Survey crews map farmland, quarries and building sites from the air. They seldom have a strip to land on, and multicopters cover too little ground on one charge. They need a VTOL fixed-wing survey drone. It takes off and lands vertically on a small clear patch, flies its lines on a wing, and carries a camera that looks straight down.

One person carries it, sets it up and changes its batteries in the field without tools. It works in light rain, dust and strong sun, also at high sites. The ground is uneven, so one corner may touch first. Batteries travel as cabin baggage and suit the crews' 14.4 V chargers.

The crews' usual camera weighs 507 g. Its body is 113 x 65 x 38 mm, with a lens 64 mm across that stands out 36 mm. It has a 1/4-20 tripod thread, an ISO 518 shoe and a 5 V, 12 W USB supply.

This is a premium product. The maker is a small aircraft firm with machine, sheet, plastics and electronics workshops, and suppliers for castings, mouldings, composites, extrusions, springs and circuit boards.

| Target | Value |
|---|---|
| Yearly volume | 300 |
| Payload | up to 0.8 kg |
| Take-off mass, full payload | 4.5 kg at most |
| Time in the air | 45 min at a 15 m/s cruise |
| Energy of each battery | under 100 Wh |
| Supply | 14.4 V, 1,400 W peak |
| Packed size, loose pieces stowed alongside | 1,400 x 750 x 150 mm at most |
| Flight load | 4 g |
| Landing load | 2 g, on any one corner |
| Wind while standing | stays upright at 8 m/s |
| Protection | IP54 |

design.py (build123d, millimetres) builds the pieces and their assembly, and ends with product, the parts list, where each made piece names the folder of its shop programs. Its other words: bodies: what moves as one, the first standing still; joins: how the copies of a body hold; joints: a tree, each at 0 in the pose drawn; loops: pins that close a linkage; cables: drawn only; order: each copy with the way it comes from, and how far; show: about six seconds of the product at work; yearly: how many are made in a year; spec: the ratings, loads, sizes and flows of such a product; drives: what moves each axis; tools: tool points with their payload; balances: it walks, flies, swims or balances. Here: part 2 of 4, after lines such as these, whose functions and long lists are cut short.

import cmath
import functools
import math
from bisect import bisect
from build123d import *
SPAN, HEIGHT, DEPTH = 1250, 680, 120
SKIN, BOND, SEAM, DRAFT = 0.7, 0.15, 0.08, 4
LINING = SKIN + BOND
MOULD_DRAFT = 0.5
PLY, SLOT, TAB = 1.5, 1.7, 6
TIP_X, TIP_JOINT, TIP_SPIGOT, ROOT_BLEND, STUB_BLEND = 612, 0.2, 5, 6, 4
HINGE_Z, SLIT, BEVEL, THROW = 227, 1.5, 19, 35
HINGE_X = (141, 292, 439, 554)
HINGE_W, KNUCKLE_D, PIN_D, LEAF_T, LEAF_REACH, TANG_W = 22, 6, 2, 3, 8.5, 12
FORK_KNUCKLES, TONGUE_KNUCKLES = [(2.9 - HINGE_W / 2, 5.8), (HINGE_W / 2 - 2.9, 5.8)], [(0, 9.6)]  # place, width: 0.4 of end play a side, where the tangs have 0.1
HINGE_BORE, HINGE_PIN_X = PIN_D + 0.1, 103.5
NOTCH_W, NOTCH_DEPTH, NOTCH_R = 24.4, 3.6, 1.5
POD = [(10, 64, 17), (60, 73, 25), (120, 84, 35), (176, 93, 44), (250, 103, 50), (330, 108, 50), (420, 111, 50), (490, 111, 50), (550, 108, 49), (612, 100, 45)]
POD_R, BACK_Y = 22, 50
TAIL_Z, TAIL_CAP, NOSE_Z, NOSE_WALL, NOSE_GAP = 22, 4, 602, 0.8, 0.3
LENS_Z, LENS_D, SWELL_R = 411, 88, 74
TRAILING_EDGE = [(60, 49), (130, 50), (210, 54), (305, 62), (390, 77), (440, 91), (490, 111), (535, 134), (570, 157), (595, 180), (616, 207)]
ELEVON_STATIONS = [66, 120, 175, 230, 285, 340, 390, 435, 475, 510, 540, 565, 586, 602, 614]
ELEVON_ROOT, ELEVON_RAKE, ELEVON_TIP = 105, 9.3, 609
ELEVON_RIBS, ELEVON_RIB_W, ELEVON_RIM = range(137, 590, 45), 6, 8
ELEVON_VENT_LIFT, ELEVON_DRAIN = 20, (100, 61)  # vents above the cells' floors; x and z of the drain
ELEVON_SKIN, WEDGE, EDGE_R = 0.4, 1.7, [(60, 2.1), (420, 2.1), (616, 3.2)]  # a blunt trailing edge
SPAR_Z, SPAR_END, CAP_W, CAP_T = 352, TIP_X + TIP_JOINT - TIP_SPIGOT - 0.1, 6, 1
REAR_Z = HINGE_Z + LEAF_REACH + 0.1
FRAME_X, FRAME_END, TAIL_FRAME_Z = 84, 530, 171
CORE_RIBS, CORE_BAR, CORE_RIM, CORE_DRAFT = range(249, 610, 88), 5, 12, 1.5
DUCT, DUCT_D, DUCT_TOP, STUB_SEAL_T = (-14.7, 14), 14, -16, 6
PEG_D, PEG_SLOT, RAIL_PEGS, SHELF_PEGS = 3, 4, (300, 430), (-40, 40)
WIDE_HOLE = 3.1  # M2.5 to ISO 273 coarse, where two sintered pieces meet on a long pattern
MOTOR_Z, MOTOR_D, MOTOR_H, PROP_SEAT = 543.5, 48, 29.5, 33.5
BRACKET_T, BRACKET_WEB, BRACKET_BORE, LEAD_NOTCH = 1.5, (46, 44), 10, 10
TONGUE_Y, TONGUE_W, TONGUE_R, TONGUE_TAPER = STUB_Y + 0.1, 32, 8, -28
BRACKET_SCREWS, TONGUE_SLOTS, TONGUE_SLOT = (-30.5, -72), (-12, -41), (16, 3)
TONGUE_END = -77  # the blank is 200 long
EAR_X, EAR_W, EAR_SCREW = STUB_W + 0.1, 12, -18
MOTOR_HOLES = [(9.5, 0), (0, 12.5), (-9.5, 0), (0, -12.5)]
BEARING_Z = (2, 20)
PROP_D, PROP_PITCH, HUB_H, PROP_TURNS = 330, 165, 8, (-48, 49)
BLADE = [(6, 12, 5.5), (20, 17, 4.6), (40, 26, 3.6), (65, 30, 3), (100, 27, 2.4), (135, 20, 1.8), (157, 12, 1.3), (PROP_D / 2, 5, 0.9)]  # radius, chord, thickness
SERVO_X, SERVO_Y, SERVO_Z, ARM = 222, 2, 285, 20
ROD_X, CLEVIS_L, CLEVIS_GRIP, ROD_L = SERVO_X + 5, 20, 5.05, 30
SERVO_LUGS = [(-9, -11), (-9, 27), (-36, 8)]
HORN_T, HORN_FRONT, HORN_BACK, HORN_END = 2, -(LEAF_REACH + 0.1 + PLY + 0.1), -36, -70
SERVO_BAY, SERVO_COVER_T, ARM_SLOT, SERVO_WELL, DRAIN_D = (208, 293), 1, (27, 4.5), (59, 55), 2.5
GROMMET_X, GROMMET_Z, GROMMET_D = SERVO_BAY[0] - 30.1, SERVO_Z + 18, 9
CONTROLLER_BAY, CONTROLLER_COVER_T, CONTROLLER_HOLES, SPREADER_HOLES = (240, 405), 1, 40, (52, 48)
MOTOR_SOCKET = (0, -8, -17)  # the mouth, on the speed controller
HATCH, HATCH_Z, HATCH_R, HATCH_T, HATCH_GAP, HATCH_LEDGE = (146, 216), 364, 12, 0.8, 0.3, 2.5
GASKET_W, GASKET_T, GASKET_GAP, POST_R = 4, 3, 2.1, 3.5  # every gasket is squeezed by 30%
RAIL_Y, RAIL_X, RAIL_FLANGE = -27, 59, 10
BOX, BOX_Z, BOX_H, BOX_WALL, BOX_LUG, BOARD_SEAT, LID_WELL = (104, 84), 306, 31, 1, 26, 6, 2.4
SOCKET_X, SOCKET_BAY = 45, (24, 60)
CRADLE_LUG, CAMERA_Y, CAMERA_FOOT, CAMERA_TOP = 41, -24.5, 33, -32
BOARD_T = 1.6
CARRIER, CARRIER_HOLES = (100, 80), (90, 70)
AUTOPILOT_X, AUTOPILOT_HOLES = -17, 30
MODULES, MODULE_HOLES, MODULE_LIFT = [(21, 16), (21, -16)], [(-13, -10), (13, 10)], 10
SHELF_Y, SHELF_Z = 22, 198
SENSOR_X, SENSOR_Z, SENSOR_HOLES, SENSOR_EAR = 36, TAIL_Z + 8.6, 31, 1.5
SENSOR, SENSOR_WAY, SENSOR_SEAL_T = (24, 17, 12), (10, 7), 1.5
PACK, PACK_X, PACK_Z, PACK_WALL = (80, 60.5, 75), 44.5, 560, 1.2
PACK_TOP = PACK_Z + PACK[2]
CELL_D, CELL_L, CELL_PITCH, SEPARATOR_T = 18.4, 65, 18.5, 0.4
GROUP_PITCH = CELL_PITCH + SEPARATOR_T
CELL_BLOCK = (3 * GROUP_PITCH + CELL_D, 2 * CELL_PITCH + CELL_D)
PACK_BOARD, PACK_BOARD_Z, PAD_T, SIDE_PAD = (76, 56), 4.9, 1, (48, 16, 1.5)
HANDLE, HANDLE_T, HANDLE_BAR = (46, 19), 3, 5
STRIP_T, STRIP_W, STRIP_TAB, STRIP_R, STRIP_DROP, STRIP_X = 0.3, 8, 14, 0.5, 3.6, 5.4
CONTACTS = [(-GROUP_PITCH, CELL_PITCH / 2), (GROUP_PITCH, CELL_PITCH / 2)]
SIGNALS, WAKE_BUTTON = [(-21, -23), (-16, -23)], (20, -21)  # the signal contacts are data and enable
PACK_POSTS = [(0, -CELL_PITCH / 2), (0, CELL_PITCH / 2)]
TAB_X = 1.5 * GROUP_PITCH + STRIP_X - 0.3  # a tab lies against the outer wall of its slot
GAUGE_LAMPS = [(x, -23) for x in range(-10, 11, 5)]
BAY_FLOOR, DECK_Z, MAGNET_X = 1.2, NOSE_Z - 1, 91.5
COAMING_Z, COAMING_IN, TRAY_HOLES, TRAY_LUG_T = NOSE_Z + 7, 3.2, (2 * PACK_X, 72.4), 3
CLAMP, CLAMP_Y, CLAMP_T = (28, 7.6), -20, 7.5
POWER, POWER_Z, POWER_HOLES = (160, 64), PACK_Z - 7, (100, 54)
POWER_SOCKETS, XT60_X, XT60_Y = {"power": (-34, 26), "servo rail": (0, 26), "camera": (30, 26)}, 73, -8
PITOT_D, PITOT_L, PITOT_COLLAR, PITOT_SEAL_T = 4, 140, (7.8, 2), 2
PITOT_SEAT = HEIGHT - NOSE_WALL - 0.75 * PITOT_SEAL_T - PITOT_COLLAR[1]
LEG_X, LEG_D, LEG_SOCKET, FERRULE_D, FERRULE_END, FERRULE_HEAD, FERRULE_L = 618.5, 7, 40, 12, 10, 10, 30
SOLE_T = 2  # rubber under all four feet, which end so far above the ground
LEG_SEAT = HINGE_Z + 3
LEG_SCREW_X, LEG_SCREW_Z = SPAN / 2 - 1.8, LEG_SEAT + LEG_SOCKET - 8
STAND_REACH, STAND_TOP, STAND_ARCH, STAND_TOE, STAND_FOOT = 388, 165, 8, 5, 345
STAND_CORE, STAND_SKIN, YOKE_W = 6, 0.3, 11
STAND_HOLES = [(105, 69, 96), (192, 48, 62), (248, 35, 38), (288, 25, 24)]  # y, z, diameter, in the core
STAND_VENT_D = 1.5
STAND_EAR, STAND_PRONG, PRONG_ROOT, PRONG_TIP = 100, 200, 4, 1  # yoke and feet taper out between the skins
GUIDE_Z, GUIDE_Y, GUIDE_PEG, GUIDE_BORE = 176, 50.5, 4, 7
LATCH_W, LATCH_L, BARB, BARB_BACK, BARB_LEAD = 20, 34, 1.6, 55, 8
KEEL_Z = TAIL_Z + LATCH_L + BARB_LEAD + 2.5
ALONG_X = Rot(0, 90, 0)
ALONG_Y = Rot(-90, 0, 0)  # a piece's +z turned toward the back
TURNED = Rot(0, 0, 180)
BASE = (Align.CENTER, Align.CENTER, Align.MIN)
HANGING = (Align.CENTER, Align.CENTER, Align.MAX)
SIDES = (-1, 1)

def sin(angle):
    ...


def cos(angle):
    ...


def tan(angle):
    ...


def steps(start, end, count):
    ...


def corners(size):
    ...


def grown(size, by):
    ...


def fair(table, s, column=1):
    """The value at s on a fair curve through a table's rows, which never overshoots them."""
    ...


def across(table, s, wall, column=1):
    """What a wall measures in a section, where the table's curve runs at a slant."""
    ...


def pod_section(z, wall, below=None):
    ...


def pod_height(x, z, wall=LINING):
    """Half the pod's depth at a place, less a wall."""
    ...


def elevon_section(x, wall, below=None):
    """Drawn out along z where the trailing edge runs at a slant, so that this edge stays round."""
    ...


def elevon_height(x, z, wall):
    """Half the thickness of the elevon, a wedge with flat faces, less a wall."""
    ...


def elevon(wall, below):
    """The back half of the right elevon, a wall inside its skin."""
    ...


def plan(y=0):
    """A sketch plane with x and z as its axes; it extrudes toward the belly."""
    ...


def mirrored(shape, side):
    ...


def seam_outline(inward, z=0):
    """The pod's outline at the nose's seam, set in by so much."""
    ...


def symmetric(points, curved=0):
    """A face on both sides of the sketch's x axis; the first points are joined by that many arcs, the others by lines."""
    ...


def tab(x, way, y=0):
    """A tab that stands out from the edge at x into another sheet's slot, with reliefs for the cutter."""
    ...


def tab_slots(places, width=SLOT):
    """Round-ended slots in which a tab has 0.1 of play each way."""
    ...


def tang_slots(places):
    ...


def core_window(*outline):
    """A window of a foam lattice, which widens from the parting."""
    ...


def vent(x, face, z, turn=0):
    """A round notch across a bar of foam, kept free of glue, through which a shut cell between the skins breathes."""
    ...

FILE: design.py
def make_tail_block():
    """Closes the pod. Two pockets open downward: the latch of the middle stand, and the well of the distance sensor."""
    cap, floor, ledge = TAIL_Z + TAIL_CAP - 0.2, TAIL_Z + 1.6, SENSOR_Z + SENSOR_EAR
    with BuildPart() as block:
        loft([pod_section(TAIL_Z, 0.8), pod_section(TAIL_Z + 1, 0), pod_section(cap, 0)], ruled=True)
        loft([pod_section(cap - 1, LINING), pod_section(cap + 12, LINING)])
        loft([pod_section(floor, LINING + 1.3), pod_section(cap + 13, LINING + 1.3)], mode=Mode.SUBTRACT)
        with Locations((0, 0, floor)):
            Box(STAND_CORE + 3.5, LATCH_W + 4, LATCH_L - 3, align=BASE)
        with Locations((0, 0, KEEL_Z)):
            Box(STAND_CORE + 3.5, LATCH_W + 2 * BARB + 4, KEEL_Z - TAIL_Z - LATCH_L + 3, align=HANGING)
            with Locations([(side * (SLOT / 2 + 0.6), 0) for side in SIDES]):
                Box(1.2, LATCH_W, 3, align=BASE)  # groove for the keel
        with Locations((0, 0, TAIL_Z + LATCH_L)):
            Box(STAND_CORE + 0.5, LATCH_W + 0.4, LATCH_L, align=HANGING, mode=Mode.SUBTRACT)
            Box(STAND_CORE + 0.5, LATCH_W + 2 * BARB + 1.4, BARB_LEAD + 0.8, align=BASE, mode=Mode.SUBTRACT)
        chamfer(block.faces().sort_by(Axis.Z)[0].inner_wires()[0].edges(), 0.7)
        for wall, start, mode in ((1.2, floor, Mode.ADD), (0, TAIL_Z, Mode.SUBTRACT)):
            for size, radius, top in (((SENSOR_HOLES + 7, 18), 3, ledge), (grown(SENSOR, 0.5), 0.5, SENSOR_Z + SENSOR[2] / 2 + 2 / 3 * SENSOR_SEAL_T)):
                with BuildSketch(Plane.XY.offset(start)):
                    with Locations((SENSOR_X, 0)):
                        RectangleRounded(*grown(size, wall), radius + wall)
                extrude(amount=top + wall - start, mode=mode)
        with Locations([(SENSOR_X + side * SENSOR_HOLES / 2, 0, ledge) for side in SIDES]):
            Cylinder(2.7, 7, align=BASE)
            Cylinder(0.85, 6, align=BASE, mode=Mode.SUBTRACT)
        with Locations((SENSOR_X, 0, ledge)):
            Box(*SENSOR_WAY, 10, align=BASE, mode=Mode.SUBTRACT)  # way of the sensor's plug
        with Locations((-SENSOR_X, 0, TAIL_Z)):
            Cylinder(1, 2, align=BASE, mode=Mode.SUBTRACT)  # drains and vents the pod
    return block.part


def peg():
    """Locates a sintered piece in a hole of a laminate sheet."""
    with BuildPart(mode=Mode.PRIVATE) as pin:
        Cylinder(PEG_D / 2, PLY + 0.6, align=BASE)
        chamfer(pin.edges().sort_by(Axis.Z)[-1], 0.5)
    return pin.part


RAIL_HOLES = [(side * RAIL_X, z + end * lug) for z, lug in ((BOX_Z, BOX_LUG), (LENS_Z, CRADLE_LUG)) for side in SIDES for end in SIDES]


def make_bay_rails():
    """A ladder for the electronics box and the camera's cradle. Four pegs locate it in the side frames, and its rear rib backs the belly."""
    low, high, width = BOX_Z - BOX_LUG - 8, LENS_Z + CRADLE_LUG + 8, 2 * FRAME_X - PLY - 0.2
    with BuildPart() as rails:
        with BuildSketch(plan(RAIL_Y)):
            with Locations((0, (low + high) / 2)):
                Rectangle(width, high - low)
            for start, end in ((low + 8, SPAR_Z - 6), (SPAR_Z + 6, high - 6)):
                with Locations((0, (start + end) / 2)):
                    RectangleRounded(2 * RAIL_X - 10, end - start, 6, mode=Mode.SUBTRACT)
            for start, end in ((low + 16, 324), (340, 362), (378, high - 16)):
                with Locations([(side * 72, (start + end) / 2) for side in SIDES]):
                    SlotOverall(end - start, 14, rotation=90, mode=Mode.SUBTRACT)
        extrude(amount=1.8)
        with Locations([(side * (width / 2 - 0.6), RAIL_Y - RAIL_FLANGE / 2, (low + high) / 2) for side in SIDES]):
            Box(1.2, RAIL_FLANGE, high - low)
        with Locations([Pos(side * width / 2, RAIL_Y - RAIL_FLANGE / 2, z) * Rot(0, side * 90, 0) for side in SIDES for z in RAIL_PEGS]):
            add(peg())
        with Locations([(0, RAIL_Y - 4, z) for z in (BOX_Z - BOX_LUG, LENS_Z + CRADLE_LUG)]):
            Box(width, 8, 1.2)
        with BuildSketch(Plane.XY.offset(BOX_Z - BOX_LUG)):
            depth = pod_height(0, BOX_Z - BOX_LUG) + RAIL_Y
            with Locations((0, RAIL_Y - depth / 2)):
                Rectangle(2 * RAIL_X + 20, depth)
                with Locations((0, -2.5)), GridLocations(34, 1, 4, 1):
                    SlotOverall(29, 10, mode=Mode.SUBTRACT)
        extrude(amount=0.6, both=True)
        with Locations([Pos(x, RAIL_Y, z) * ALONG_Y for x, z in RAIL_HOLES]):
            Cylinder(4.2, 8, align=HANGING)
            Cylinder(2, 8, align=HANGING, mode=Mode.SUBTRACT)
    return rails.part


def make_antenna_shelf():
    with BuildPart() as shelf:
        with Locations((0, -7, REAR_Z - 0.1)):
            Box(96, SHELF_Y + 7, 1.4, align=(Align.CENTER, Align.MIN, Align.MAX))
        with BuildSketch(plan(SHELF_Y)):
            with Locations((0, REAR_Z - 0.1)):
                Rectangle(96, 62, align=(Align.CENTER, Align.MAX))
        extrude(amount=1.2)
        with BuildSketch([Plane.YZ.offset(x) for x in (-30, 30)]):
            Polygon((-6, REAR_Z - 1), (SHELF_Y - 1, REAR_Z - 55), (SHELF_Y - 1, REAR_Z - 1), align=None)
        extrude(amount=0.6, both=True)
        with Locations([(x, 0, REAR_Z - 0.1) for x in SHELF_PEGS]):
            add(peg())
    return shelf.part


PACK_PLACES = [Pos(side * PACK_X, 0, PACK_Z) for side in SIDES]
CONTACT_PLACES, SIGNAL_PLACES = ([(side * PACK_X + x, y) for side in SIDES for x, y in places] for places in (CONTACTS, SIGNALS))
WELL = (2 * PACK_X + PACK[0] + 1, PACK[1] + 1)


def make_battery_tray():
    """A basket for the packs, with the power board under its floor. It hangs on four lugs and lifts out through the nose."""
    floor, top = PACK_Z - BAY_FLOOR, COAMING_Z + TRAY_LUG_T
    post, window = 2 * PACK_X - PACK[0] - 1.2, top - PACK_Z - 13
    with BuildPart() as tray:
        with BuildSketch(Plane.XY.offset(floor)):
            RectangleRounded(*grown(WELL, 1.1), 4.6)
        extrude(amount=top - floor)
        with BuildSketch(Plane.XY.offset(COAMING_Z)):
            with Locations([(side * PACK_X, 0) for side in SIDES]):
                RectangleRounded(14, TRAY_HOLES[1] + 7.2, 3.6)
            with Locations(corners(TRAY_HOLES)):
                Circle(WIDE_HOLE / 2, mode=Mode.SUBTRACT)
        extrude(amount=TRAY_LUG_T)
        with BuildSketch(Plane.XY.offset(PACK_Z)):
            RectangleRounded(*WELL, 3.5)
        extrude(amount=top - PACK_Z, mode=Mode.SUBTRACT)
        chamfer(tray.faces().sort_by(Axis.Z)[-1].inner_wires().sort_by(SortBy.LENGTH)[-1].edges(), 0.5)
        with Locations((0, 0, PACK_Z)):
            Box(1.2, WELL[1] + 1, top - PACK_Z, align=BASE)
        for plane, places, width in ((Plane.XZ, [side * PACK_X + x for side in SIDES for x in (-20, 20)], 30), (Plane.YZ, [-13, 13], 20)):
            with BuildSketch(plane):
                with Locations([(x, PACK_Z + 5 + window / 2) for x in places]):
                    RectangleRounded(width, window, 6)
            extrude(amount=WELL[0], both=True, mode=Mode.SUBTRACT)
        for y, bore in ((0, PACK_TOP), (CLAMP_Y, PACK_TOP - 10)):  # posts of the pitot tube and the clamp
            with Locations((0, y, floor)):
                Cylinder(post / 2, PACK_TOP - floor, align=BASE)
                Cylinder(PITOT_D / 2 + 0.1, bore - floor, align=BASE, mode=Mode.SUBTRACT)
        with Locations((0, CLAMP_Y, PACK_TOP)):
            Cylinder(1.75, 5.5, align=HANGING, mode=Mode.SUBTRACT)
        with Locations([(x, y, floor) for x, y in corners(POWER_HOLES)]):
            Cylinder(3.6, floor - POWER_Z, align=HANGING)
            Cylinder(1.75, floor - POWER_Z, align=HANGING, mode=Mode.SUBTRACT)
        for places, d in ((CONTACT_PLACES, 6.4), (SIGNAL_PLACES, 3)):
            with Locations([(x, y, floor) for x, y in places]):
                Cylinder(d / 2, BAY_FLOOR, align=BASE, mode=Mode.SUBTRACT)
    return tray.part


NOSE_SEAL_Z = NOSE_Z + 1.5


def make_battery_deck():
    """Its ledge sits on the shells' edge and shows as the nose's seam, so rain runs off outward. Above it a coaming carries the seal, the magnets and the tray."""
    low, mouth, seat = DECK_Z - 9, (WELL[0] + 3.2, POWER[1] + 2), COAMING_IN - 0.3 + GASKET_GAP
    with BuildPart() as deck:
        loft([pod_section(low, LINING), pod_section(DECK_Z + 0.5, LINING)])
        loft([pod_section(low - 1, LINING + 0.9), pod_section(DECK_Z + 1, LINING + 0.9)], mode=Mode.SUBTRACT)
        for inward, start, end in ((0, DECK_Z, NOSE_Z), (COAMING_IN, NOSE_Z, NOSE_SEAL_Z - 0.3), (seat, NOSE_Z, COAMING_Z), (COAMING_IN, NOSE_SEAL_Z + GASKET_W + 0.3, COAMING_Z)):
            extrude(seam_outline(inward, start), amount=end - start, dir=(0, 0, 1))
        chamfer(deck.faces().sort_by(Axis.Z)[-1].edges(), 0.4)
        extrude(seam_outline(seat + 0.9, DECK_Z), amount=COAMING_Z - 1.2 - DECK_Z, dir=(0, 0, 1), mode=Mode.SUBTRACT)
        with Locations([(x, y, COAMING_Z) for x, y in corners(TRAY_HOLES)]):
            Cylinder(4, COAMING_Z - DECK_Z, align=HANGING)
            Cylinder(1.75, 6, align=HANGING, mode=Mode.SUBTRACT)
        with Locations([(side * MAGNET_X, 0, COAMING_Z) for side in SIDES]):
            Cylinder(4.5, 4.2, align=HANGING)
            Cylinder(3.05, 3, align=HANGING, mode=Mode.SUBTRACT)
        with BuildSketch(Plane.XY.offset(low)):
            RectangleRounded(*mouth, 4)
        extrude(amount=COAMING_Z - low, mode=Mode.SUBTRACT)
    return deck.part


def make_battery_clamp():  # a quarter turn lays it in the gap between the packs
    with BuildPart() as clamp:
        with BuildSketch():
            SlotOverall(*CLAMP)
        extrude(amount=CLAMP_T)
        chamfer(clamp.faces().sort_by(Axis.Z)[0].edges(), 0.6)
        Cylinder(1.6, CLAMP_T, align=BASE, mode=Mode.SUBTRACT)
    return clamp.part


# ---------------------------------------------------------------- elevons

HORN_SLOT = (ROD_X, HINGE_Z, 3 - 2 * HORN_BACK, 3)  # open to the front, so that the skin goes on over the horn


@functools.cache
def elevon_skin(slotted):
    with BuildPart() as skin:
        add(elevon(0, 1))
        add(elevon(ELEVON_SKIN, 4), mode=Mode.SUBTRACT)
        split(bisect_by=plan(SEAM), keep=Keep.BOTTOM)
        with BuildSketch(plan(20)):
            with Locations([(x, HINGE_Z) for x in HINGE_X]):
                RectangleRounded(NOTCH_W, 2 * NOTCH_DEPTH, NOTCH_R)
            if slotted:
                with Locations(HORN_SLOT[:2]):
                    SlotOverall(*HORN_SLOT[2:], rotation=90)  # for the horn
                with Locations(ELEVON_DRAIN):
                    Circle(DRAIN_D / 2)  # vents and drains the elevon at the floor of its lowest cell
        extrude(amount=20, mode=Mode.SUBTRACT)
    return skin.part


def make_right_elevon_back():
    return elevon_skin(True)


def make_left_elevon_back():
    return mirrored(elevon_skin(True), -1)


def make_left_elevon_belly():
    return elevon_skin(False)


def make_right_elevon_belly():
    return mirrored(elevon_skin(False), -1)


def make_elevon_core():
    """Ribs, and a rim on which the skins' seam lies all round; the horn lies in a wider rib. Vents lead from cell to cell, to the drain in the back skin."""
    front = HINGE_Z + HORN_FRONT
    top = front - ELEVON_RIM

    def root(z):
        return ELEVON_ROOT - (HINGE_Z - z) * tan(ELEVON_RAKE), z

    def trailing(x):
        return x, fair(TRAILING_EDGE, x) + across(TRAILING_EDGE, x, ELEVON_RIM + 2)

    sides = [x + side * (ELEVON_RIB_W + (x == ROD_X) * 6) / 2 for x in ELEVON_RIBS for side in SIDES]
    windows = [(trailing(a), trailing(b), (b, top), (a, top)) for a, b in zip(sides[1::2], sides[2::2])]
    windows += [(trailing(root(60)[0] + ELEVON_RIM), trailing(sides[0]), (sides[0], top), (root(top)[0] + ELEVON_RIM, top))]
    with BuildPart() as core:
        loft([elevon_section(x, ELEVON_SKIN + 0.1) for x in ELEVON_STATIONS])
        with BuildSketch(plan(20)):
            Polygon(*((x + 1.6, z) for x, z in (root(front), root(0))), (ELEVON_TIP - 6, 0), (ELEVON_TIP - 6, front), align=None)
            with Locations((ROD_X, front)):
                Rectangle(HORN_T + 0.2, 2 * (HORN_FRONT - HORN_END) + 0.4, mode=Mode.SUBTRACT)
        extrude(amount=40, mode=Mode.INTERSECT)
        for window in windows:
            extrude(core_window(*window), amount=10, both=True, taper=-CORE_DRAFT, mode=Mode.SUBTRACT)
        for x in ELEVON_RIBS[:-1]:
            z = trailing(x)[1] + ELEVON_VENT_LIFT
            vent(x, elevon_height(x, z, ELEVON_SKIN + 0.1), z, 90)
    return core.part


def make_elevon_spar():
    z = HINGE_Z + HORN_FRONT
    with BuildPart() as spar:
        with BuildSketch():
            add(symmetric([(x, elevon_height(x, z, ELEVON_SKIN + BOND)) for x in (ELEVON_ROOT + 1, 300, 440, 520, 570, 590, ELEVON_TIP - 6)]))
            tang_slots(HINGE_X)
            tab_slots([(ROD_X, 0)], HORN_T + 0.2)
        extrude(amount=PLY)
    return spar.part


def make_horn():  # its x runs forward from the hinge line
    """A rib that is tabbed into the spar and bonded to both skins, and goes on through the back skin as the lever: 1.7 MPa on the glue at the servo's stall."""
    front, back, end = (elevon_height(ROD_X, HINGE_Z + z, ELEVON_SKIN + 0.1) for z in (HORN_FRONT, HORN_BACK, HORN_END))
    with BuildPart() as horn:
        with BuildSketch():
            with BuildLine():
                head = CenterArc((0, ARM), 3.5, -55, 165)
                Polyline(head @ 1, (HORN_BACK + 1, back), (HORN_END, end), (HORN_END, -end), (HORN_FRONT, -front), (HORN_FRONT, front + 3), head @ 0)
            make_face()
            tab(HORN_FRONT, 1)
            with Locations((0, ARM)):
                Circle(PIN_D / 2 + 0.025, mode=Mode.SUBTRACT)
        extrude(amount=HORN_T)
    return horn.part


def hinge_leaf(knuckles, bore=HINGE_BORE, lead_in=0.4):
    """A leaf that reaches along +z from the pin to its spar, where a flange and a tang are bonded."""
    with BuildPart() as leaf:
        for x, width in knuckles:
            with BuildSketch(Plane.YZ.offset(x)):
                Circle(KNUCKLE_D / 2)
                Rectangle(LEAF_T, LEAF_REACH, align=(Align.CENTER, Align.MIN))
            extrude(amount=width / 2, both=True)
        chamfer(leaf.edges().filter_by(GeomType.CIRCLE), 0.4)
        with Locations((0, 0, LEAF_REACH)):
            Box(HINGE_W, LEAF_T, LEAF_REACH - KNUCKLE_D / 2 - 0.8, align=HANGING)
            Box(HINGE_W, KNUCKLE_D, 1.5, align=HANGING)
        with BuildSketch(Plane.XY.offset(LEAF_REACH)):
            SlotOverall(TANG_W, LEAF_T)
        extrude(amount=PLY)
        Cylinder(bore / 2, HINGE_W, rotation=(0, 90, 0), mode=Mode.SUBTRACT)
        mouths = leaf.edges(Select.LAST).filter_by(GeomType.CIRCLE).group_by(Axis.X)
        chamfer(mouths[0] + mouths[-1], lead_in + (HINGE_BORE - bore) / 2)
    return leaf.part


def make_hinge_fork():
    return hinge_leaf(FORK_KNUCKLES)


def make_hinge_tongue():
    return hinge_leaf(TONGUE_KNUCKLES)


def spline_section(plane):
    """The 25 teeth of a servo's output."""
    return plane * Face(Wire.make_polygon([(r * cos(7.2 * k), r * sin(7.2 * k)) for k, r in enumerate((2.95, 2.7) * 25)]))


def make_servo_case():  # the output's axis is x
    with BuildPart() as case:
        with Locations((-16, 0, 8)):
            Box(32, 10, 30)
        fillet(case.edges().filter_by(Axis.X), 1.5)
        with BuildSketch(plan(1)):
            for (x, z), turn in zip(SERVO_LUGS, (90, 270, 0)):
                with Locations(Pos(x, z) * Rot(0, 0, turn) * Pos(2, 0)):
                    SlotOverall(10, 6)
            with Locations(SERVO_LUGS):
                Circle(1.2, mode=Mode.SUBTRACT)
        extrude(amount=2)
        with Locations(Plane.YZ):
            Cylinder(3.55, 10, align=HANGING, mode=Mode.SUBTRACT)
    return case.part


def make_servo_output():
    with BuildPart() as output:
        with Locations(Plane.YZ.offset(1)):
            Cylinder(3.5, 10.9, align=HANGING)
        extrude(spline_section(Plane.YZ.offset(1)), amount=3.5)
        with Locations(Plane.YZ.offset(4.5)):
            Cylinder(1.5, 7, align=HANGING, mode=Mode.SUBTRACT)
    return output.part


def make_servo_arm():
    with BuildPart() as arm:
        with Locations(Plane.YZ.offset(1.1)):
            Cylinder(4.5, 4.9, align=BASE)
        with BuildSketch(Plane.YZ.offset(ROD_X - SERVO_X - 1)):
            with Locations((ARM / 2, 0)):
                SlotCenterToCenter(ARM, 6)
            with Locations((ARM, 0)):
                Circle(PIN_D / 2 + 0.025, mode=Mode.SUBTRACT)
        extrude(amount=2)
        extrude(spline_section(Plane.YZ.offset(1)), amount=3.5, mode=Mode.SUBTRACT)
        with Locations(Plane.YZ):
            Cylinder(1.6, 10, align=BASE, mode=Mode.SUBTRACT)
    return arm.part


def make_clevis():  # the pin lies along x, the rod along z
    with BuildPart() as clevis:
        Cylinder(2.6, 5, rotation=(0, 90, 0))
        Box(5, 5.2, 11, align=BASE)
        with Locations((0, 0, 11)):
            Cylinder(2.3, CLEVIS_L - 11, align=BASE)
            Cylinder(1.25, CLEVIS_L - 11, align=BASE, mode=Mode.SUBTRACT)
        Box(HORN_T + 0.3, 6, 18, mode=Mode.SUBTRACT)
        Cylinder(PIN_D / 2 + 0.025, 6, rotation=(0, 90, 0), mode=Mode.SUBTRACT)
    return clevis.part


def make_clevis_pin():  # z = 0 is under its head; the groove takes a clip to DIN 6799
    with BuildPart() as pin:
        Cylinder(PIN_D / 2, CLEVIS_GRIP + 1.3, align=BASE)
        chamfer(pin.edges().sort_by(Axis.Z)[-1], 0.3)
        Cylinder(1.8, 0.8, align=HANGING)
        with Locations((0, 0, CLEVIS_GRIP)):
            Cylinder(PIN_D, 0.45, align=BASE, mode=Mode.SUBTRACT)
            Cylinder(0.75, 0.45, align=BASE)
    return pin.part


def make_pin_clip():
    with BuildPart() as clip:
        with BuildSketch():
            Circle(2)
            Circle(0.75, mode=Mode.SUBTRACT)
            Rectangle(3, 1.28, align=(Align.MIN, Align.CENTER), mode=Mode.SUBTRACT)
        extrude(amount=0.4)
    return clip.part


def make_grommet():
    with BuildPart() as grommet:
        Cylinder(GROMMET_D / 2 + 1, 4)
        fillet(grommet.edges().filter_by(GeomType.CIRCLE), 0.9)
        Cylinder(GROMMET_D, 1.2, mode=Mode.SUBTRACT)
        Cylinder(GROMMET_D / 2, 1.2)
        Cylinder(1.9, 4, mode=Mode.SUBTRACT)
    return grommet.part


# ---------------------------------------------------------------- propeller drives

def tongue_outline():
    with BuildSketch() as tongue:
        with BuildLine():
            end = CenterArc((0, TONGUE_END + TONGUE_R), TONGUE_R, 190, 160)
            Polyline(end @ 1, (TONGUE_W / 2, TONGUE_TAPER), (TONGUE_W / 2, 0), (-TONGUE_W / 2, 0), (-TONGUE_W / 2, TONGUE_TAPER), end @ 0)
        make_face()
        with Locations([(0, z) for z in BRACKET_SCREWS]):
            Circle(1.7, mode=Mode.SUBTRACT)
        with Locations([(0, z) for z in TONGUE_SLOTS]):
            SlotOverall(*TONGUE_SLOT, mode=Mode.SUBTRACT)
    return tongue.sketch


def ear_outline():
    with BuildSketch() as ear:
        Rectangle(EAR_W, -EAR_SCREW, align=(Align.CENTER, Align.MAX))
        with Locations((0, EAR_SCREW)):
            Circle(EAR_W / 2)
            Circle(1.7, mode=Mode.SUBTRACT)
    return ear.sketch


def web_openings():
    """The motor's screws, room for its shaft, and a notch through which its leads are laid in from the side."""
    with BuildSketch() as openings:
        Circle(BRACKET_BORE / 2)
        with Locations(MOTOR_HOLES):
            Circle(1.7)
        with Locations((DUCT[0] - 10, DUCT[1])):
            SlotCenterToCenter(20, LEAD_NOTCH)
    return openings.sketch


def bracket_leg(reach, outline):
    """A leg that is bent down from the web, its inside at y = reach."""
    outer, end = reach + BRACKET_T, outline.bounding_box().min.Y
    with BuildPart() as leg:
        with BuildSketch(Plane.YZ) as bend:
            Polygon((0, 0), (0, -BRACKET_T), (reach, -BRACKET_T), (reach, end - 1), (outer, end - 1), (outer, 0), align=None)
            fillet(bend.vertices().sort_by_distance((outer, 0))[0], 2 * BRACKET_T)
            fillet(bend.vertices().sort_by_distance((reach, -BRACKET_T))[0], BRACKET_T)
        extrude(amount=TONGUE_W, both=True)
        extrude(Plane.XZ * outline, amount=outer + 1, both=True, mode=Mode.INTERSECT)
    return leg.part


def make_motor_bracket():
    """A sheet cross: the motor stands on its web, two tongues run down the stub, and two ears lie on the block."""
    tongue, ear, openings = bracket_leg(TONGUE_Y, tongue_outline()), bracket_leg(EAR_X, ear_outline()), web_openings()
    with BuildPart() as bracket:
        with BuildSketch():
            RectangleRounded(*BRACKET_WEB, 6)
        extrude(amount=-BRACKET_T)
        for leg, start in ((tongue, 0), (ear, 90)):
            with PolarLocations(0, 2, start):
                add(leg)
        extrude(openings, amount=-BRACKET_T, mode=Mode.SUBTRACT)
    return bracket.part


def make_motor_stator():
    """Base, bearing tube and a wound stack of twelve teeth."""
    with BuildPart() as stator:
        Cylinder(MOTOR_D / 2, 5, align=BASE)
        chamfer(stator.edges().sort_by(Axis.Z)[0], 1.5)
        Cylinder(8, BEARING_Z[1] + 4, align=BASE)
        with BuildSketch(Plane.XY.offset(10)):
            Circle(20.5)
            Circle(19.3, mode=Mode.SUBTRACT)
            with PolarLocations(20, 12, 15):
                Rectangle(3, 1.6, mode=Mode.SUBTRACT)
            with PolarLocations(14.5, 12):
                Rectangle(10, 2.6)
            Circle(11)
        extrude(amount=12)
        with Locations((0, 0, 16)), PolarLocations(15.4, 12):
            Box(7, 5.6, 16)
        Cylinder(5.5, MOTOR_H, align=BASE, mode=Mode.SUBTRACT)
        Cylinder(6.5, BEARING_Z[0] + 4, align=BASE, mode=Mode.SUBTRACT)
        with Locations((0, 0, BEARING_Z[1])):
            Cylinder(6.5, 4, align=BASE, mode=Mode.SUBTRACT)
        with Locations(MOTOR_HOLES):
            Cylinder(1.5, 5.5, align=BASE, mode=Mode.SUBTRACT)
    return stator.part


def make_motor_bell():
    """Vented bell with fourteen magnets, on a shaft that ends in M6."""
    with BuildPart() as bell:
        with BuildSketch(Plane.XZ):
            Polygon((0, 0.4), (3.5, 0.4), (3.5, BEARING_Z[0]), (2.5, BEARING_Z[0]), (2.5, BEARING_Z[1] + 4), (3.5, BEARING_Z[1] + 4), (3.5, 25.5), (8, 27), (22.8, 25.5), (22.8, 5.8), (MOTOR_D / 2, 5.8),
                    (MOTOR_D / 2, MOTOR_H - 2), (MOTOR_D / 2 - 2, MOTOR_H), (8, MOTOR_H), (8, PROP_SEAT), (3, PROP_SEAT), (3, PROP_SEAT + HUB_H + 10), (0, PROP_SEAT + HUB_H + 10), align=None)
        revolve(axis=Axis.Z)
        with Locations((0, 0, 16)), PolarLocations(21.9, 14):
            Box(2, 7.5, 12)
        with Locations((0, 0, MOTOR_H)), PolarLocations(15, 6):
            Cylinder(4.5, 10, mode=Mode.SUBTRACT)
    return bell.part


def make_motor_bearing():  # 695
    with BuildPart() as bearing:
        Cylinder(6.5, 4, align=BASE)
        Cylinder(2.5, 4, align=BASE, mode=Mode.SUBTRACT)
    return bearing.part


@functools.cache
def make_right_propeller():
    sections = []
    for radius in (*steps(BLADE[0][0], BLADE[-2][0], 12), PROP_D / 2):
        chord, thick = fair(BLADE, radius), fair(BLADE, radius, 2)
        pitch = min(math.degrees(math.atan(PROP_PITCH / (2 * math.pi * radius))), 8 + radius / 2)
        plane = Plane((radius, 0, HUB_H / 2), x_dir=(0, cos(pitch), sin(pitch)), z_dir=(1, 0, 0))
        foil = [plane.from_local_coords((chord / 2 * cos(a), thick / 2 * sin(a) * (1 + 0.3 * cos(a)) + chord / 40 * sin(a) ** 2)) for a in range(0, 361, 30)]
        sections.append(Face(Wire([Edge.make_spline(side, parameters=list(range(7))) for side in (foil[:7], foil[6:])])))
    blade = Solid.make_loft([s.wire() for s in sections])
    with BuildPart() as propeller:
        Cylinder(10, HUB_H, align=BASE)
        with PolarLocations(0, 2):
            add(blade)
        Cylinder(3.05, HUB_H, align=BASE, mode=Mode.SUBTRACT)
    return propeller.part


def make_left_propeller():
    return make_right_propeller().mirror(Plane.XZ)


def make_spinner_nut():
    with BuildPart() as nut:
        with BuildSketch(Plane.XZ):
            with BuildLine():
                ogive = RadiusArc((7, 6), (1.5, 26), -45)
                Polyline(ogive @ 1, (0, 26), (0, 12), (3, 12), (3, 0), (7, 0), ogive @ 0)
            make_face()
        revolve(axis=Axis.Z)
        with Locations((0, 0, 16)):
            Cylinder(1.25, 14, rotation=(90, 0, 0), mode=Mode.SUBTRACT)
    return nut.part


def make_motor_plug():
    with BuildPart() as plug:
        Cylinder(6, 12, align=HANGING)
        Cylinder(5, 6.5, align=BASE)
    return plug.part


def make_speed_controller():  # z = 0 is the face of its heat sink
    with BuildPart() as controller:
        Box(48, 28, 5, align=HANGING)
        with Locations((0, 0, -5)):
            Box(44, 26, 5, align=HANGING)
        with Locations([(side * 14, 0, -13) for side in SIDES]):
            Cylinder(4, 18, rotation=(90, 0, 0))
        with Locations(Pos(MOTOR_SOCKET) * ALONG_Y):
            Cylinder(6, 12, align=BASE)
            Box(6, 8, 12, align=(Align.CENTER, Align.MAX, Align.MIN))
            Cylinder(5, 7, align=BASE, mode=Mode.SUBTRACT)
        with Locations([(side * CONTROLLER_HOLES / 2, 0, 0) for side in SIDES]):
            Cylinder(1.25, 5, align=HANGING, mode=Mode.SUBTRACT)
    return controller.part


# ---------------------------------------------------------------- stands

def stand_top(y):
    """Height of the middle stand's upper edge."""
    return STAND_TOE + (STAND_TOP - STAND_TOE) * (STAND_REACH - y) / (STAND_REACH - GUIDE_Y)


def stand_bottom(y):
    return SOLE_T + (STAND_ARCH - SOLE_T) * min(max((STAND_FOOT + 20 - y) / (STAND_FOOT - 20), 0), 1)

def stand_notch(wider=0):
    """The edge that follows the pod, from the tail up."""
    return [(fair(POD, z, 2) + 0.6 + wider, z) for z in (TAIL_Z, 70, 120, 150, STAND_TOP)]


def both_ways(half):
    return half + [(-y, z) for y, z in half[::-1]]


def yoke_edge():
    """Where the yoke meets the core, from the tip of its ear down."""
    top = stand_top(STAND_EAR)
    return [(STAND_EAR, top), (STAND_EAR, top - PRONG_TIP), *stand_notch(YOKE_W)[-2:0:-1], (40, stand_bottom(40))]


def foot_edge(gap=0):
    """Where a foot's fork meets the core, from the bottom up."""
    tip, root = STAND_PRONG - gap, STAND_FOOT - gap
    steps = ((tip, 0), (tip, PRONG_TIP + gap), (root, PRONG_ROOT + gap))
    return [*((y, stand_bottom(y) + inside) for y, inside in steps), *((y, stand_top(y) - inside) for y, inside in steps[::-1])]


def make_stand_yoke():
    """The V that takes the tail: two pointed pins for the guides, and a split tongue whose barbs pull out of the tail block at 25 to 40 N."""
    top, catch, arm, pin = GUIDE_Z - 5.5, TAIL_Z + LATCH_L - 0.1, 3.4, GUIDE_BORE / 2 - 0.3
    crest = catch + BARB / tan(BARB_BACK)
    with BuildPart() as yoke:
        with BuildSketch():
            Polygon(*both_ways([*stand_notch(), (GUIDE_Y, STAND_TOP), *yoke_edge()])[::-1], align=None)
            edge = LATCH_W / 2
            prong = [(edge - arm, TAIL_Z - 1), (edge, TAIL_Z - 1), (edge, catch), (edge + BARB, crest), (edge + BARB, crest + 0.6), (edge - 1, catch + BARB_LEAD), (edge - arm, catch + BARB_LEAD)]
            Polygon(*prong, align=None)
            Polygon(*((-y, z) for y, z in prong[::-1]), align=None)
            with Locations((0, TAIL_Z - 1)):
                Rectangle(LATCH_W, 9, align=(Align.CENTER, Align.MIN))
            for side, (z, reach) in ((side, slot) for side in SIDES for slot in ((50, 18), (96, 19), (134, 10))):  # under the skins
                SlotCenterPoint(*((side * (fair(POD, at, 2) + 0.6 + YOKE_W / 2), at) for at in (z, z + reach)), 5.5, mode=Mode.SUBTRACT)
        extrude(amount=STAND_CORE / 2, both=True)
        with Locations([Pos(side * GUIDE_Y, top, 0) * ALONG_Y for side in SIDES]):
            Cylinder(5.8, top - STAND_TOP + 12, align=HANGING)
            Cylinder(pin, 5, align=BASE)
            with Locations((0, 0, 5)):
                Cone(pin, 0.7, 3.2, align=BASE)
    return yoke.part


def make_stand_skin():
    end, nub = STAND_REACH - 14, STAND_TOP - 12.3
    clear = GUIDE_Y + 6.2
    notch = stand_notch(0.2)
    half = [(notch[0][0], TAIL_Z - 0.4), *notch[1:-1], (fair(POD, nub, 2) + 0.8, nub), (clear, nub), (clear, stand_top(clear)), (end, stand_top(end)), (end, SOLE_T + 0.3), (STAND_FOOT + 20, SOLE_T + 0.3), (40, STAND_ARCH)]
    with BuildPart() as skin:
        with BuildSketch():
            Polygon(*both_ways(half)[::-1], align=None)
            with Locations([(-y, z - d / 2 + STAND_VENT_D) for y, z, d in STAND_HOLES]):
                Circle(STAND_VENT_D / 2, mode=Mode.SUBTRACT)  # each skin vents and drains the holes of one core
        extrude(amount=STAND_SKIN)
    return skin.part


def make_stand_core():
    gap = 0.2
    start = STAND_EAR + gap
    edge = [(y + gap, z - gap) for y, z in yoke_edge()[1:-1]]
    with BuildPart() as core:
        with BuildSketch():
            Polygon((start, stand_top(start)), *edge, (40 + gap, stand_bottom(40)), *foot_edge(gap), align=None)
            for y, z, d in STAND_HOLES:
                with Locations((y, z)):
                    Circle(d / 2, mode=Mode.SUBTRACT)
        extrude(amount=STAND_CORE)
    return core.part


def make_stand_foot():
    with BuildPart() as foot:
        with BuildSketch():
            Polygon((STAND_FOOT + 20, SOLE_T), (STAND_REACH, SOLE_T), (STAND_REACH, STAND_TOE), *foot_edge()[::-1], align=None)
        extrude(amount=STAND_CORE)
    return foot.part


def make_stand_guide():
    """A countersunk socket on the pod, which catches a pin of the yoke from 4 mm aside; a peg locates it in the skin."""
    y, slope = fair(POD, GUIDE_Z, 2), (fair(POD, GUIDE_Z + 5, 2) - fair(POD, GUIDE_Z - 5, 2)) / 10
    with BuildPart() as guide:
        with BuildSketch(Plane.XY.offset(-5)):
            with Locations((0, GUIDE_Y - 8)):
                SlotCenterToCenter(16, 14, rotation=90)
        extrude(amount=10.5)
        fillet(guide.faces().sort_by(Axis.Z)[-1].edges(), 3.5)
        split(bisect_by=Plane((0, y + 0.1, 0), z_dir=(0, 1, -slope)))
        with Locations(Pos(0, y + 1, 0) * ALONG_Y):
            Cylinder(GUIDE_PEG / 2, 4, align=HANGING)
        with Locations((0, GUIDE_Y, -5)):
            Cylinder(GUIDE_BORE / 2, 8.5, align=BASE, mode=Mode.SUBTRACT)
            Cone(GUIDE_BORE / 2 + 1.5, GUIDE_BORE / 2, 1.5, align=BASE, mode=Mode.SUBTRACT)
    return guide.part


def make_tip_leg():
    with BuildPart() as leg:
        with Locations((0, 0, SOLE_T)):
            Cylinder(LEG_D / 2, LEG_SEAT + LEG_SOCKET - SOLE_T, align=BASE)
        with Locations(Pos(0, 0, LEG_SCREW_Z) * ALONG_X):
            Cylinder(1.2, LEG_D + 1, mode=Mode.SUBTRACT)
    return leg.part


def make_leg_ferrule():
    with BuildPart() as ferrule:
        with BuildSketch(Plane.XZ):
            Polygon((LEG_D / 2 + 0.05, 0), (FERRULE_D / 2, 0), (FERRULE_D / 2, FERRULE_HEAD), (FERRULE_END / 2, FERRULE_L), (LEG_D / 2 + 0.05, FERRULE_L), align=None)
        revolve(axis=Axis.Z)
    return ferrule.part


def make_leg_sole():  # a cap; z = 0 is the end of the leg
    with BuildPart() as sole:
        with Locations((0, 0, -SOLE_T)):
            Cylinder(LEG_D / 2 + 1.5, SOLE_T + 10, align=BASE)
        Cylinder(LEG_D / 2 + 0.05, 10, align=BASE, mode=Mode.SUBTRACT)
    return sole.part


def make_stand_sole():  # covers the flat of a stand's foot
    with BuildPart() as sole:
        Box(STAND_CORE, STAND_REACH - STAND_FOOT - 20, SOLE_T, align=HANGING)
    return sole.part


# ---------------------------------------------------------------- batteries

def handle_window():
    """The room for a finger under a pack's handle, across y."""
    width, height = HANDLE[0] - 2 * HANDLE_BAR, HANDLE[1] - HANDLE_BAR
    with BuildSketch(Plane.XZ) as window:
        with Locations((0, PACK[2])):
            RectangleRounded(width, 2 * height, 4)
        split(bisect_by=Plane.ZX.offset(PACK[2]))
    return window.sketch


def make_battery_case():
    inside, roof = grown(PACK, -PACK_WALL), PACK[2] - PACK_WALL
    with BuildPart() as case:
        with BuildSketch(Plane.XY.offset(PACK_WALL)):
            RectangleRounded(*PACK[:2], 3)
        extrude(amount=roof, taper=MOULD_DRAFT)
        fillet(case.faces().sort_by(Axis.Z)[-1].edges(), 1.5)
        with BuildSketch(Plane.XY.offset(PACK_WALL)):
            RectangleRounded(*inside, 3 - PACK_WALL)
        extrude(amount=roof - PACK_WALL, taper=MOULD_DRAFT, mode=Mode.SUBTRACT)
        with BuildSketch(Plane.XY.offset(roof)):
            with Locations([(side * (CELL_BLOCK[0] / 2 + 0.65), y * CELL_PITCH) for side in SIDES for y in (-1, 0, 1)]):
                Rectangle(1.3, 1.2)  # ribs that centre the cells; the four corner cells are bonded to them
            with Locations([((x - 1.5) * GROUP_PITCH, side * (CELL_BLOCK[1] / 2 + 0.6)) for side in SIDES for x in range(4)]):
                Rectangle(1.2, 1.2)
        extrude(amount=-15, taper=MOULD_DRAFT)
        with BuildSketch(Plane.XY.offset(PACK[2])):
            Rectangle(HANDLE[0], HANDLE_T)
        extrude(amount=HANDLE[1], taper=MOULD_DRAFT)
        fillet(case.faces().sort_by(Axis.Z)[-1].edges().filter_by(Axis.Y), 7)
        extrude(handle_window(), amount=HANDLE_T, both=True, mode=Mode.SUBTRACT)
    return case.part


def make_battery_base():
    """Its rim is bonded into the case and carries the board, which two pegs locate. The wake button stands below its face, for use with the pack in hand."""
    inside, rim = grown(PACK, -PACK_WALL - 0.08), PACK_BOARD_Z - PACK_WALL
    with BuildPart() as base:
        with BuildSketch():
            RectangleRounded(*PACK[:2], 3)
        extrude(amount=PACK_WALL)
        with BuildSketch(Plane.XY.offset(PACK_WALL)):
            RectangleRounded(*inside, 1.8)
        extrude(amount=rim, taper=MOULD_DRAFT)
        with BuildSketch(Plane.XY.offset(PACK_BOARD_Z)):
            RectangleRounded(*grown(inside, -1.2), 0.6)
        extrude(amount=-rim, taper=MOULD_DRAFT, mode=Mode.SUBTRACT)
        with Locations([(x, y, PACK_WALL) for x, y in PACK_POSTS]):
            Cone(1.9, 1.8, rim, align=BASE)
            Cylinder(1.25, rim + BOARD_T, align=BASE)
        for places, d in ((CONTACTS, 5), (SIGNALS, 3), (GAUGE_LAMPS, 2), ([WAKE_BUTTON], 7)):
            with Locations(places):
                Cylinder(d / 2, PACK_WALL, align=BASE, mode=Mode.SUBTRACT)
    return base.part


def make_battery_board():
    """Protection, balancing and charge display; its parts face the base, so its y is the pack's -y."""
    with BuildPart() as board:
        with BuildSketch():
            RectangleRounded(*PACK_BOARD, 2)
            for places, d in ((PACK_POSTS, 2.7), (CONTACTS, 5.2)):
                with Locations([(x, -y) for x, y in places]):
                    Circle(d / 2, mode=Mode.SUBTRACT)
            with Locations([(side * TAB_X, 0) for side in SIDES]):
                SlotOverall(STRIP_TAB + 1, 1, rotation=90, mode=Mode.SUBTRACT)
        extrude(amount=BOARD_T)
    return board.part


def make_cell_pad():
    with BuildPart() as pad:
        with BuildSketch():
            RectangleRounded(2 * TAB_X - 3, 52, 2)
            with GridLocations(GROUP_PITCH, CELL_PITCH, 3, 2):
                Circle(3.6, mode=Mode.SUBTRACT)
        extrude(amount=PAD_T)
    return pad.part


def make_side_pad():  # wedges the foot of the cell block in the case
    with BuildPart() as pad:
        with BuildSketch():
            RectangleRounded(*SIDE_PAD[:2], 2)
        extrude(amount=SIDE_PAD[2])
    return pad.part


def make_cell_separator():
    """Fish paper, bonded between two groups of cells and notched for a contact socket; its x is the pack's y."""
    half, height, notch = CELL_BLOCK[1] / 2 - 0.4, CELL_L - 0.4, CELL_PITCH / 2
    with BuildPart() as paper:
        with BuildSketch():
            Polygon((-half, 0), (notch - 3.8, 0), (notch - 3.8, 11), (notch + 3.8, 11), (notch + 3.8, 0), (half, 0), (half, height), (-half, height), align=None)
        extrude(amount=SEPARATOR_T)
    return paper.part


def make_bridge_strip():  # from strip that is sold nickel-plated; spot-welded to the cells
    with BuildPart() as strip:
        with BuildSketch():
            RectangleRounded(GROUP_PITCH + STRIP_W, 2 * CELL_PITCH + STRIP_W, 2)
            with Locations(PACK_POSTS):
                Circle(3.6, mode=Mode.SUBTRACT)
        extrude(amount=STRIP_T)
    return strip.part


def make_end_strip():
    """Joins three cells; its tab turns down into the board."""
    outer = STRIP_X + STRIP_T / 2
    with BuildPart() as strip:
        with BuildSketch():
            RectangleRounded(STRIP_W, 2 * CELL_PITCH + STRIP_W, 2)
        extrude(amount=STRIP_T)
        with BuildSketch(Plane.XZ) as tab:
            Polygon((0, 0), (outer - STRIP_T, 0), (outer - STRIP_T, -STRIP_DROP), (outer, -STRIP_DROP), (outer, STRIP_T), (0, STRIP_T), align=None)
            fillet(tab.vertices().sort_by_distance((outer, STRIP_T))[0], STRIP_R + STRIP_T)
            fillet(tab.vertices().sort_by_distance((outer - STRIP_T, 0))[0], STRIP_R)
        extrude(amount=STRIP_TAB / 2, both=True)
    return strip.part


def make_cell():
    with BuildPart() as cell:
        Cylinder(CELL_D / 2, CELL_L - 1.2, align=BASE)
        chamfer(cell.edges().filter_by(GeomType.CIRCLE), 0.4)
        Cylinder(3.3, CELL_L, align=BASE)
    return cell.part


def make_contact_socket():
    with BuildPart() as socket:
        Cylinder(2.55, BOARD_T + 0.8, align=HANGING)
        Cylinder(3, 12, align=BASE)
        Cylinder(2, 22, mode=Mode.SUBTRACT)
    return socket.part


def make_contact_pin():
    with BuildPart() as pin:
        Cylinder(1.95, BOARD_T + 1, align=HANGING)
        Cylinder(2, 22, align=BASE)
        fillet(pin.edges().sort_by(Axis.Z)[-1], 1.2)
        Cylinder(2.8, 6.5, align=BASE)
    return pin.part


def make_signal_pin():  # its plunger is drawn pushed in by 1.2; it meets the pack's board after the bullets have mated, and parts from it first
    length = PACK_Z + PACK_BOARD_Z - POWER_Z
    with BuildPart() as pin:
        Cylinder(0.6, length, align=BASE)
        fillet(pin.edges().sort_by(Axis.Z)[-1], 0.3)
        Cylinder(1, length - 2, align=BASE)
        Cylinder(0.45, BOARD_T + 0.8, align=HANGING)
    return pin.part


# ---------------------------------------------------------------- electronics and camera

def bare_board(size, holes):
    with BuildPart() as board:
        with BuildSketch():
            RectangleRounded(*size, 4)
            for places, d in holes:
                with Locations(places):
                    Circle(d / 2, mode=Mode.SUBTRACT)
        extrude(amount=BOARD_T)
    return board.part


XT60_PINS = [(side * XT60_X, end * 3.6 - XT60_Y) for side in SIDES for end in SIDES]


def make_power_board():  # its parts face the tail, so its y is the airframe's -y
    return bare_board(POWER, [(corners(POWER_HOLES), 2.7), ([(x, -y) for x, y in CONTACT_PLACES], 4), ([(x, -y) for x, y in SIGNAL_PLACES], 1), (XT60_PINS, 4.5), ([(0, 0)], PITOT_D + 1)])


AUTOPILOT_SCREWS = [(AUTOPILOT_X + x, y) for x, y in corners((AUTOPILOT_HOLES, AUTOPILOT_HOLES))]
STANDOFFS = [(x + dx, y + dy) for x, y in MODULES for dx, dy in MODULE_HOLES]


def make_carrier_board():
    return bare_board(CARRIER, [(corners(CARRIER_HOLES) + AUTOPILOT_SCREWS, 2.7), (STANDOFFS, 4.2)])


def make_electronics_box():
    with BuildPart() as box:
        with BuildSketch():
            RectangleRounded(*BOX, 6)
        extrude(amount=BOX_H)
        with BuildSketch():
            with Locations([(0, side * BOX_LUG) for side in SIDES]):
                SlotCenterToCenter(2 * RAIL_X, 9)
            with Locations(corners((2 * RAIL_X, 2 * BOX_LUG))):
                Circle(1.7, mode=Mode.SUBTRACT)
        extrude(amount=2.5)
        with BuildSketch(Plane.XY.offset(BOX_WALL)):
            RectangleRounded(*grown(BOX, -BOX_WALL), 6 - BOX_WALL)
        extrude(amount=BOX_H, mode=Mode.SUBTRACT)
        with Locations([(x, y, BOX_WALL) for x, y in corners(CARRIER_HOLES)]):
            Cylinder(3.6, BOARD_SEAT - BOX_WALL, align=BASE)
            Cylinder(1.75, BOARD_SEAT - BOX_WALL, align=BASE, mode=Mode.SUBTRACT)
        with BuildSketch(Plane.YZ):
            with Locations((0, BOX_H)):
                RectangleRounded(SOCKET_BAY[1], 2 * (BOX_H - BOARD_SEAT), 4)  # the ends are open for the plugs
        extrude(amount=BOX[0], both=True, mode=Mode.SUBTRACT)
    return box.part


def make_box_lid():
    """Its four wells press the carrier board onto the box's posts, and it leaves the sockets open toward the hatch; z = 0 is the rim."""
    reach = BOX_H - BOARD_SEAT - BOARD_T
    with BuildPart() as lid:
        with BuildSketch():
            RectangleRounded(*BOX, 6)
        extrude(amount=BOX_WALL)
        with BuildSketch():
            RectangleRounded(*grown(BOX, -BOX_WALL - 0.2), 4.6)
            RectangleRounded(*grown(BOX, -BOX_WALL - 1.2), 3.6, mode=Mode.SUBTRACT)
        extrude(amount=-2.5)
        with Locations(corners(CARRIER_HOLES)):
            Cylinder(4, reach, align=HANGING)
            Cylinder(WIDE_HOLE / 2, reach, align=HANGING, mode=Mode.SUBTRACT)
            Cylinder(3, 2 * (reach - LID_WELL), mode=Mode.SUBTRACT)
        with BuildSketch():
            with GridLocations(9, 1, 7, 1):
                SlotOverall(44, 2.5, rotation=90)
            with Locations([(side * BOX[0] / 2, 0) for side in SIDES]):
                RectangleRounded(*SOCKET_BAY, 4)
        extrude(amount=3, both=True, mode=Mode.SUBTRACT)
    return lid.part


def make_autopilot():
    with BuildPart() as unit:
        Box(38, 38, 22, align=BASE)
        chamfer(unit.edges().filter_by(Axis.Z), 2)
        chamfer(unit.faces().sort_by(Axis.Z)[-1].edges(), 1)
        Box(12, 32, 6, align=BASE, mode=Mode.SUBTRACT)
        with Locations(corners((AUTOPILOT_HOLES, AUTOPILOT_HOLES))):
            Cylinder(1.25, 6, align=BASE, mode=Mode.SUBTRACT)
    return unit.part


def radio_module(can):
    with BuildPart() as module:
        Box(32, 28, BOARD_T, align=BASE)
        Box(*can, align=BASE)
        with Locations((12, -8, 0)):
            Cylinder(2, 5, align=BASE)  # antenna socket
        with Locations((-12, 4, 0)):
            Box(2, 12, 1.6, align=HANGING)  # pin strip, plugged into the carrier board
        with Locations(MODULE_HOLES):
            Cylinder(1.6, BOARD_T, align=BASE, mode=Mode.SUBTRACT)
    return module.part


def make_telemetry_radio():
    return radio_module((18, 24, 6))


def make_ppk_receiver():
    return radio_module((17, 22, 4))


def small_unit(size, radius=2):
    with BuildPart() as unit:
        Box(*size, align=BASE)
        fillet(unit.edges().filter_by(Axis.Z), radius)
    return unit.part


def make_control_receiver():
    return small_unit((26, 14, 5))


def make_airspeed_sensor():  # one nipple for the pitot tube, one for the static port
    with BuildPart() as sensor:
        add(small_unit((22, 16, 6)))
        with Locations([(13, side * 4, 3.5) for side in SIDES]):
            Cylinder(1.2, 6, rotation=(0, 90, 0))
    return sensor.part


def make_static_port():  # z = 0 is the inside of the skin, with whose outside its spigot is flush
    with BuildPart() as port:
        Cylinder(5, 1, align=BASE)
        Cylinder(1.6, SKIN, align=HANGING)
        Cylinder(1.2, 7, align=BASE)
        Cylinder(0.5, 16, mode=Mode.SUBTRACT)
    return port.part


def make_dipole():
    return small_unit((70, 10, 1))


def make_compass():
    with BuildPart() as unit:
        add(small_unit((34, 34, 4), 4))
        Box(25, 25, 9, align=BASE)
    return unit.part


def make_ppk_antenna():
    with BuildPart() as antenna:
        Cylinder(22, 12, align=BASE)
        fillet(antenna.edges().sort_by(Axis.Z)[-1], 4)
    return antenna.part


def make_distance_sensor():  # z = 0 is the underside of its ears
    with BuildPart() as sensor:
        with BuildSketch():
            SlotCenterToCenter(SENSOR_HOLES, 6)
            with Locations([(side * SENSOR_HOLES / 2, 0) for side in SIDES]):
                Circle(1.2, mode=Mode.SUBTRACT)
        extrude(amount=SENSOR_EAR)
        Box(*SENSOR)
        with Locations((0, 0, SENSOR[2] / 2)):
            Box(8.3, 4.3, 4, align=BASE)  # JST GH socket
        with BuildSketch():
            SlotOverall(22, 11)
        extrude(amount=-8)
    return sensor.part


def make_pitot_tube():
    with BuildPart() as tube:
        Cylinder(PITOT_D / 2, PITOT_L - 6, align=HANGING)
        chamfer(tube.edges().sort_by(Axis.Z)[-1], 0.6)
        Cylinder(1.2, PITOT_L, align=HANGING)  # nipple for a hose of 2 bore
        with Locations((0, 0, PITOT_SEAT - HEIGHT)):
            Cylinder(PITOT_COLLAR[0] / 2, PITOT_COLLAR[1], align=BASE)
            Cylinder(PITOT_D / 2 + 0.75, PITOT_SEAT - PACK_TOP, align=HANGING)  # stands on the tray's post
        Cylinder(0.75, PITOT_L, align=HANGING, mode=Mode.SUBTRACT)
    return tube.part


SHOE = Pos(0, CAMERA_TOP, 26) * Rot(90, 0, 0)


def make_camera():  # looks along -z from its front face; its foot lies toward +y
    with BuildPart() as camera:
        with Locations((4, (CAMERA_FOOT + CAMERA_TOP) / 2, 0)):
            Box(113, CAMERA_FOOT - CAMERA_TOP, 38, align=BASE)
        fillet(camera.edges().filter_by(Axis.Y), 8)
        Cylinder(32, 36, align=HANGING)
        chamfer(camera.edges().sort_by(Axis.Z)[0], 1)
        with Locations((0, 0, -36)):
            Cone(25, 17, 4, align=BASE, mode=Mode.SUBTRACT)
        with Locations((0, CAMERA_FOOT, 19)):
            Cylinder(3.175, 14, rotation=(90, 0, 0), mode=Mode.SUBTRACT)  # 1/4-20 UNC tripod thread
        with Locations((30, 18, 38)):
            Box(25, 2.4, 4, align=HANGING, mode=Mode.SUBTRACT)  # the card's slot faces the hatch
        with Locations(SHOE):  # accessory shoe to ISO 518
            Box(21, 18, 3.2, align=BASE)
            with Locations((0, 1, 0)):
                Box(18.6, 16, 2, align=BASE, mode=Mode.SUBTRACT)
                Box(12.5, 16, 3.2, align=BASE, mode=Mode.SUBTRACT)
    return camera.part


def make_shoe_adapter():  # its foot fits the shoe to ISO 518, and its ring locks it there
    with BuildPart() as adapter:
        with Locations((0, 1, 0)):
            Box(18.4, 16, 2, align=BASE)
            Box(12, 16, 3.2, align=BASE)
        with Locations((0, 1, 3.2)):
            Cylinder(10, 3, align=BASE)
            Box(18, 16, 11, align=BASE)
    return adapter.part


def make_camera_cradle():  # z = 0 lies on the rails
    plate = CAMERA_Y - RAIL_Y
    with BuildPart() as cradle:
        with BuildSketch():
            RectangleRounded(2 * RAIL_X + 9, 2 * CRADLE_LUG + 9, 4.5)
            Circle(33.5, mode=Mode.SUBTRACT)
            with Locations([(side * 47, -2) for side in SIDES]):
                RectangleRounded(16, 50, 5, mode=Mode.SUBTRACT)
            with Locations(corners((2 * RAIL_X, 2 * CRADLE_LUG))):
                Circle(1.7, mode=Mode.SUBTRACT)
        extrude(amount=plate)
        with Locations((0, CAMERA_FOOT, plate)):
            Box(84, 4, 30, align=(Align.CENTER, Align.MIN, Align.MIN))
        with BuildSketch([Plane.YZ.offset(x) for x in (-30, 30)]):
            Polygon((CAMERA_FOOT + 4, plate), (CRADLE_LUG + 4, plate), (CAMERA_FOOT + 4, plate + 26), align=None)
        extrude(amount=1, both=True)
        Cylinder(33.5, plate + 1, align=BASE, mode=Mode.SUBTRACT)
        with Locations((0, CAMERA_FOOT, plate + 19)):
            Cylinder(3.3, 12, rotation=(90, 0, 0), mode=Mode.SUBTRACT)
    return cradle.part


# ---------------------------------------------------------------- standard parts

def screw(d, length, head_d, head_h, drive):
    """The origin is under the head; drive is a hexagon's width, or 0 for a cross."""
    with BuildPart() as part:
        Cylinder(head_d / 2, head_h, align=BASE)
        fillet(part.edges().sort_by(Axis.Z)[-1], min(0.7 * head_h, head_d / 4) if head_h < 0.9 * d else 0.25)
        Cylinder(d / 2, length, align=HANGING)
        chamfer(part.edges().sort_by(Axis.Z)[0], 0.12 * d)
        with BuildSketch(Plane.XY.offset(head_h)):
            if drive:
                RegularPolygon(drive / 2, 6, major_radius=False)
            else:
                Rectangle(0.9 * d, 0.22 * d)
                Rectangle(0.22 * d, 0.9 * d)
        extrude(amount=-0.6 * head_h, mode=Mode.SUBTRACT)
    return part.part


def button_screw(length):
    with BuildPart() as part:
        with BuildSketch(Plane.XZ):
            with BuildLine():
                dome = RadiusArc((2.85, 0.25), (1.2, 1.65), -3)
                Polyline(dome @ 1, (0, 1.65), (0, -length), (1.15, -length), (1.5, 0.35 - length), (1.5, 0), (2.85, 0), dome @ 0)
            make_face()
        revolve(axis=Axis.Z)
        with BuildSketch(Plane.XY.offset(1.65)):
            RegularPolygon(1, 6, major_radius=False)
        extrude(amount=-1, mode=Mode.SUBTRACT)
    return part.part


def pan_screw(length):
    return screw(2.5, length, 5, 2.1, 0)


def tapping_screw(length):
    with BuildPart() as part:
        add(screw(2.2, length - 1.5, 4.2, 1.8, 0))
        with Locations((0, 0, 1.5 - length)):
            Cone(0.2, 0.83, 1.5, align=HANGING)
    return part.part


def sleeve(outer, bore, length, align=HANGING):
    with BuildPart() as part:
        Cylinder(outer / 2, length, align=align)
        if bore:
            Cylinder(bore / 2, length, align=align, mode=Mode.SUBTRACT)
    return part.part


def make_hinge_pin():  # one rod through an elevon's four hinges; it is pushed in from the wing's tip and lies shut in between the pod and the leg's ferrule
    with BuildPart() as part:
        Cylinder(PIN_D / 2, TIP_X - HINGE_PIN_X, align=BASE)
        chamfer(part.edges().filter_by(GeomType.CIRCLE), 0.4)
    return part.part


def make_lock_nut():
    with BuildPart() as nut:
        with BuildSketch():
            RegularPolygon(2.5, 6, major_radius=False)
            Circle(1.25, mode=Mode.SUBTRACT)
        extrude(amount=2)
    return nut.part


def shoulder_screw(shoulder):
    """M2.5 x 4 under a shoulder of 3; the origin is the shoulder's seat."""
    with BuildPart() as part:
        with Locations((0, 0, shoulder)):
            add(screw(2.5, shoulder + 4, 6, 2, 2))
        Cylinder(1.5, shoulder, align=BASE)
    return part.part


# ---------------------------------------------------------------- where the pieces lie; of a pair the left one comes first

def sided(place):
    """A place on the right, and the same turned about the nose axis to the left."""
    return [TURNED * place, place]


def rib_place(x, thickness=PLY):
    return Plane((x + thickness / 2, 0, 0), x_dir=(0, 0, 1), z_dir=(-1, 0, 0)).location


def holes_of(places, holes, z=0):
    return [place * Pos(x, y, z) for place in places for x, y in holes]


HATCH_SEAT = Pos(0, BACK_Y - HATCH_T, HATCH_Z) * ALONG_Y
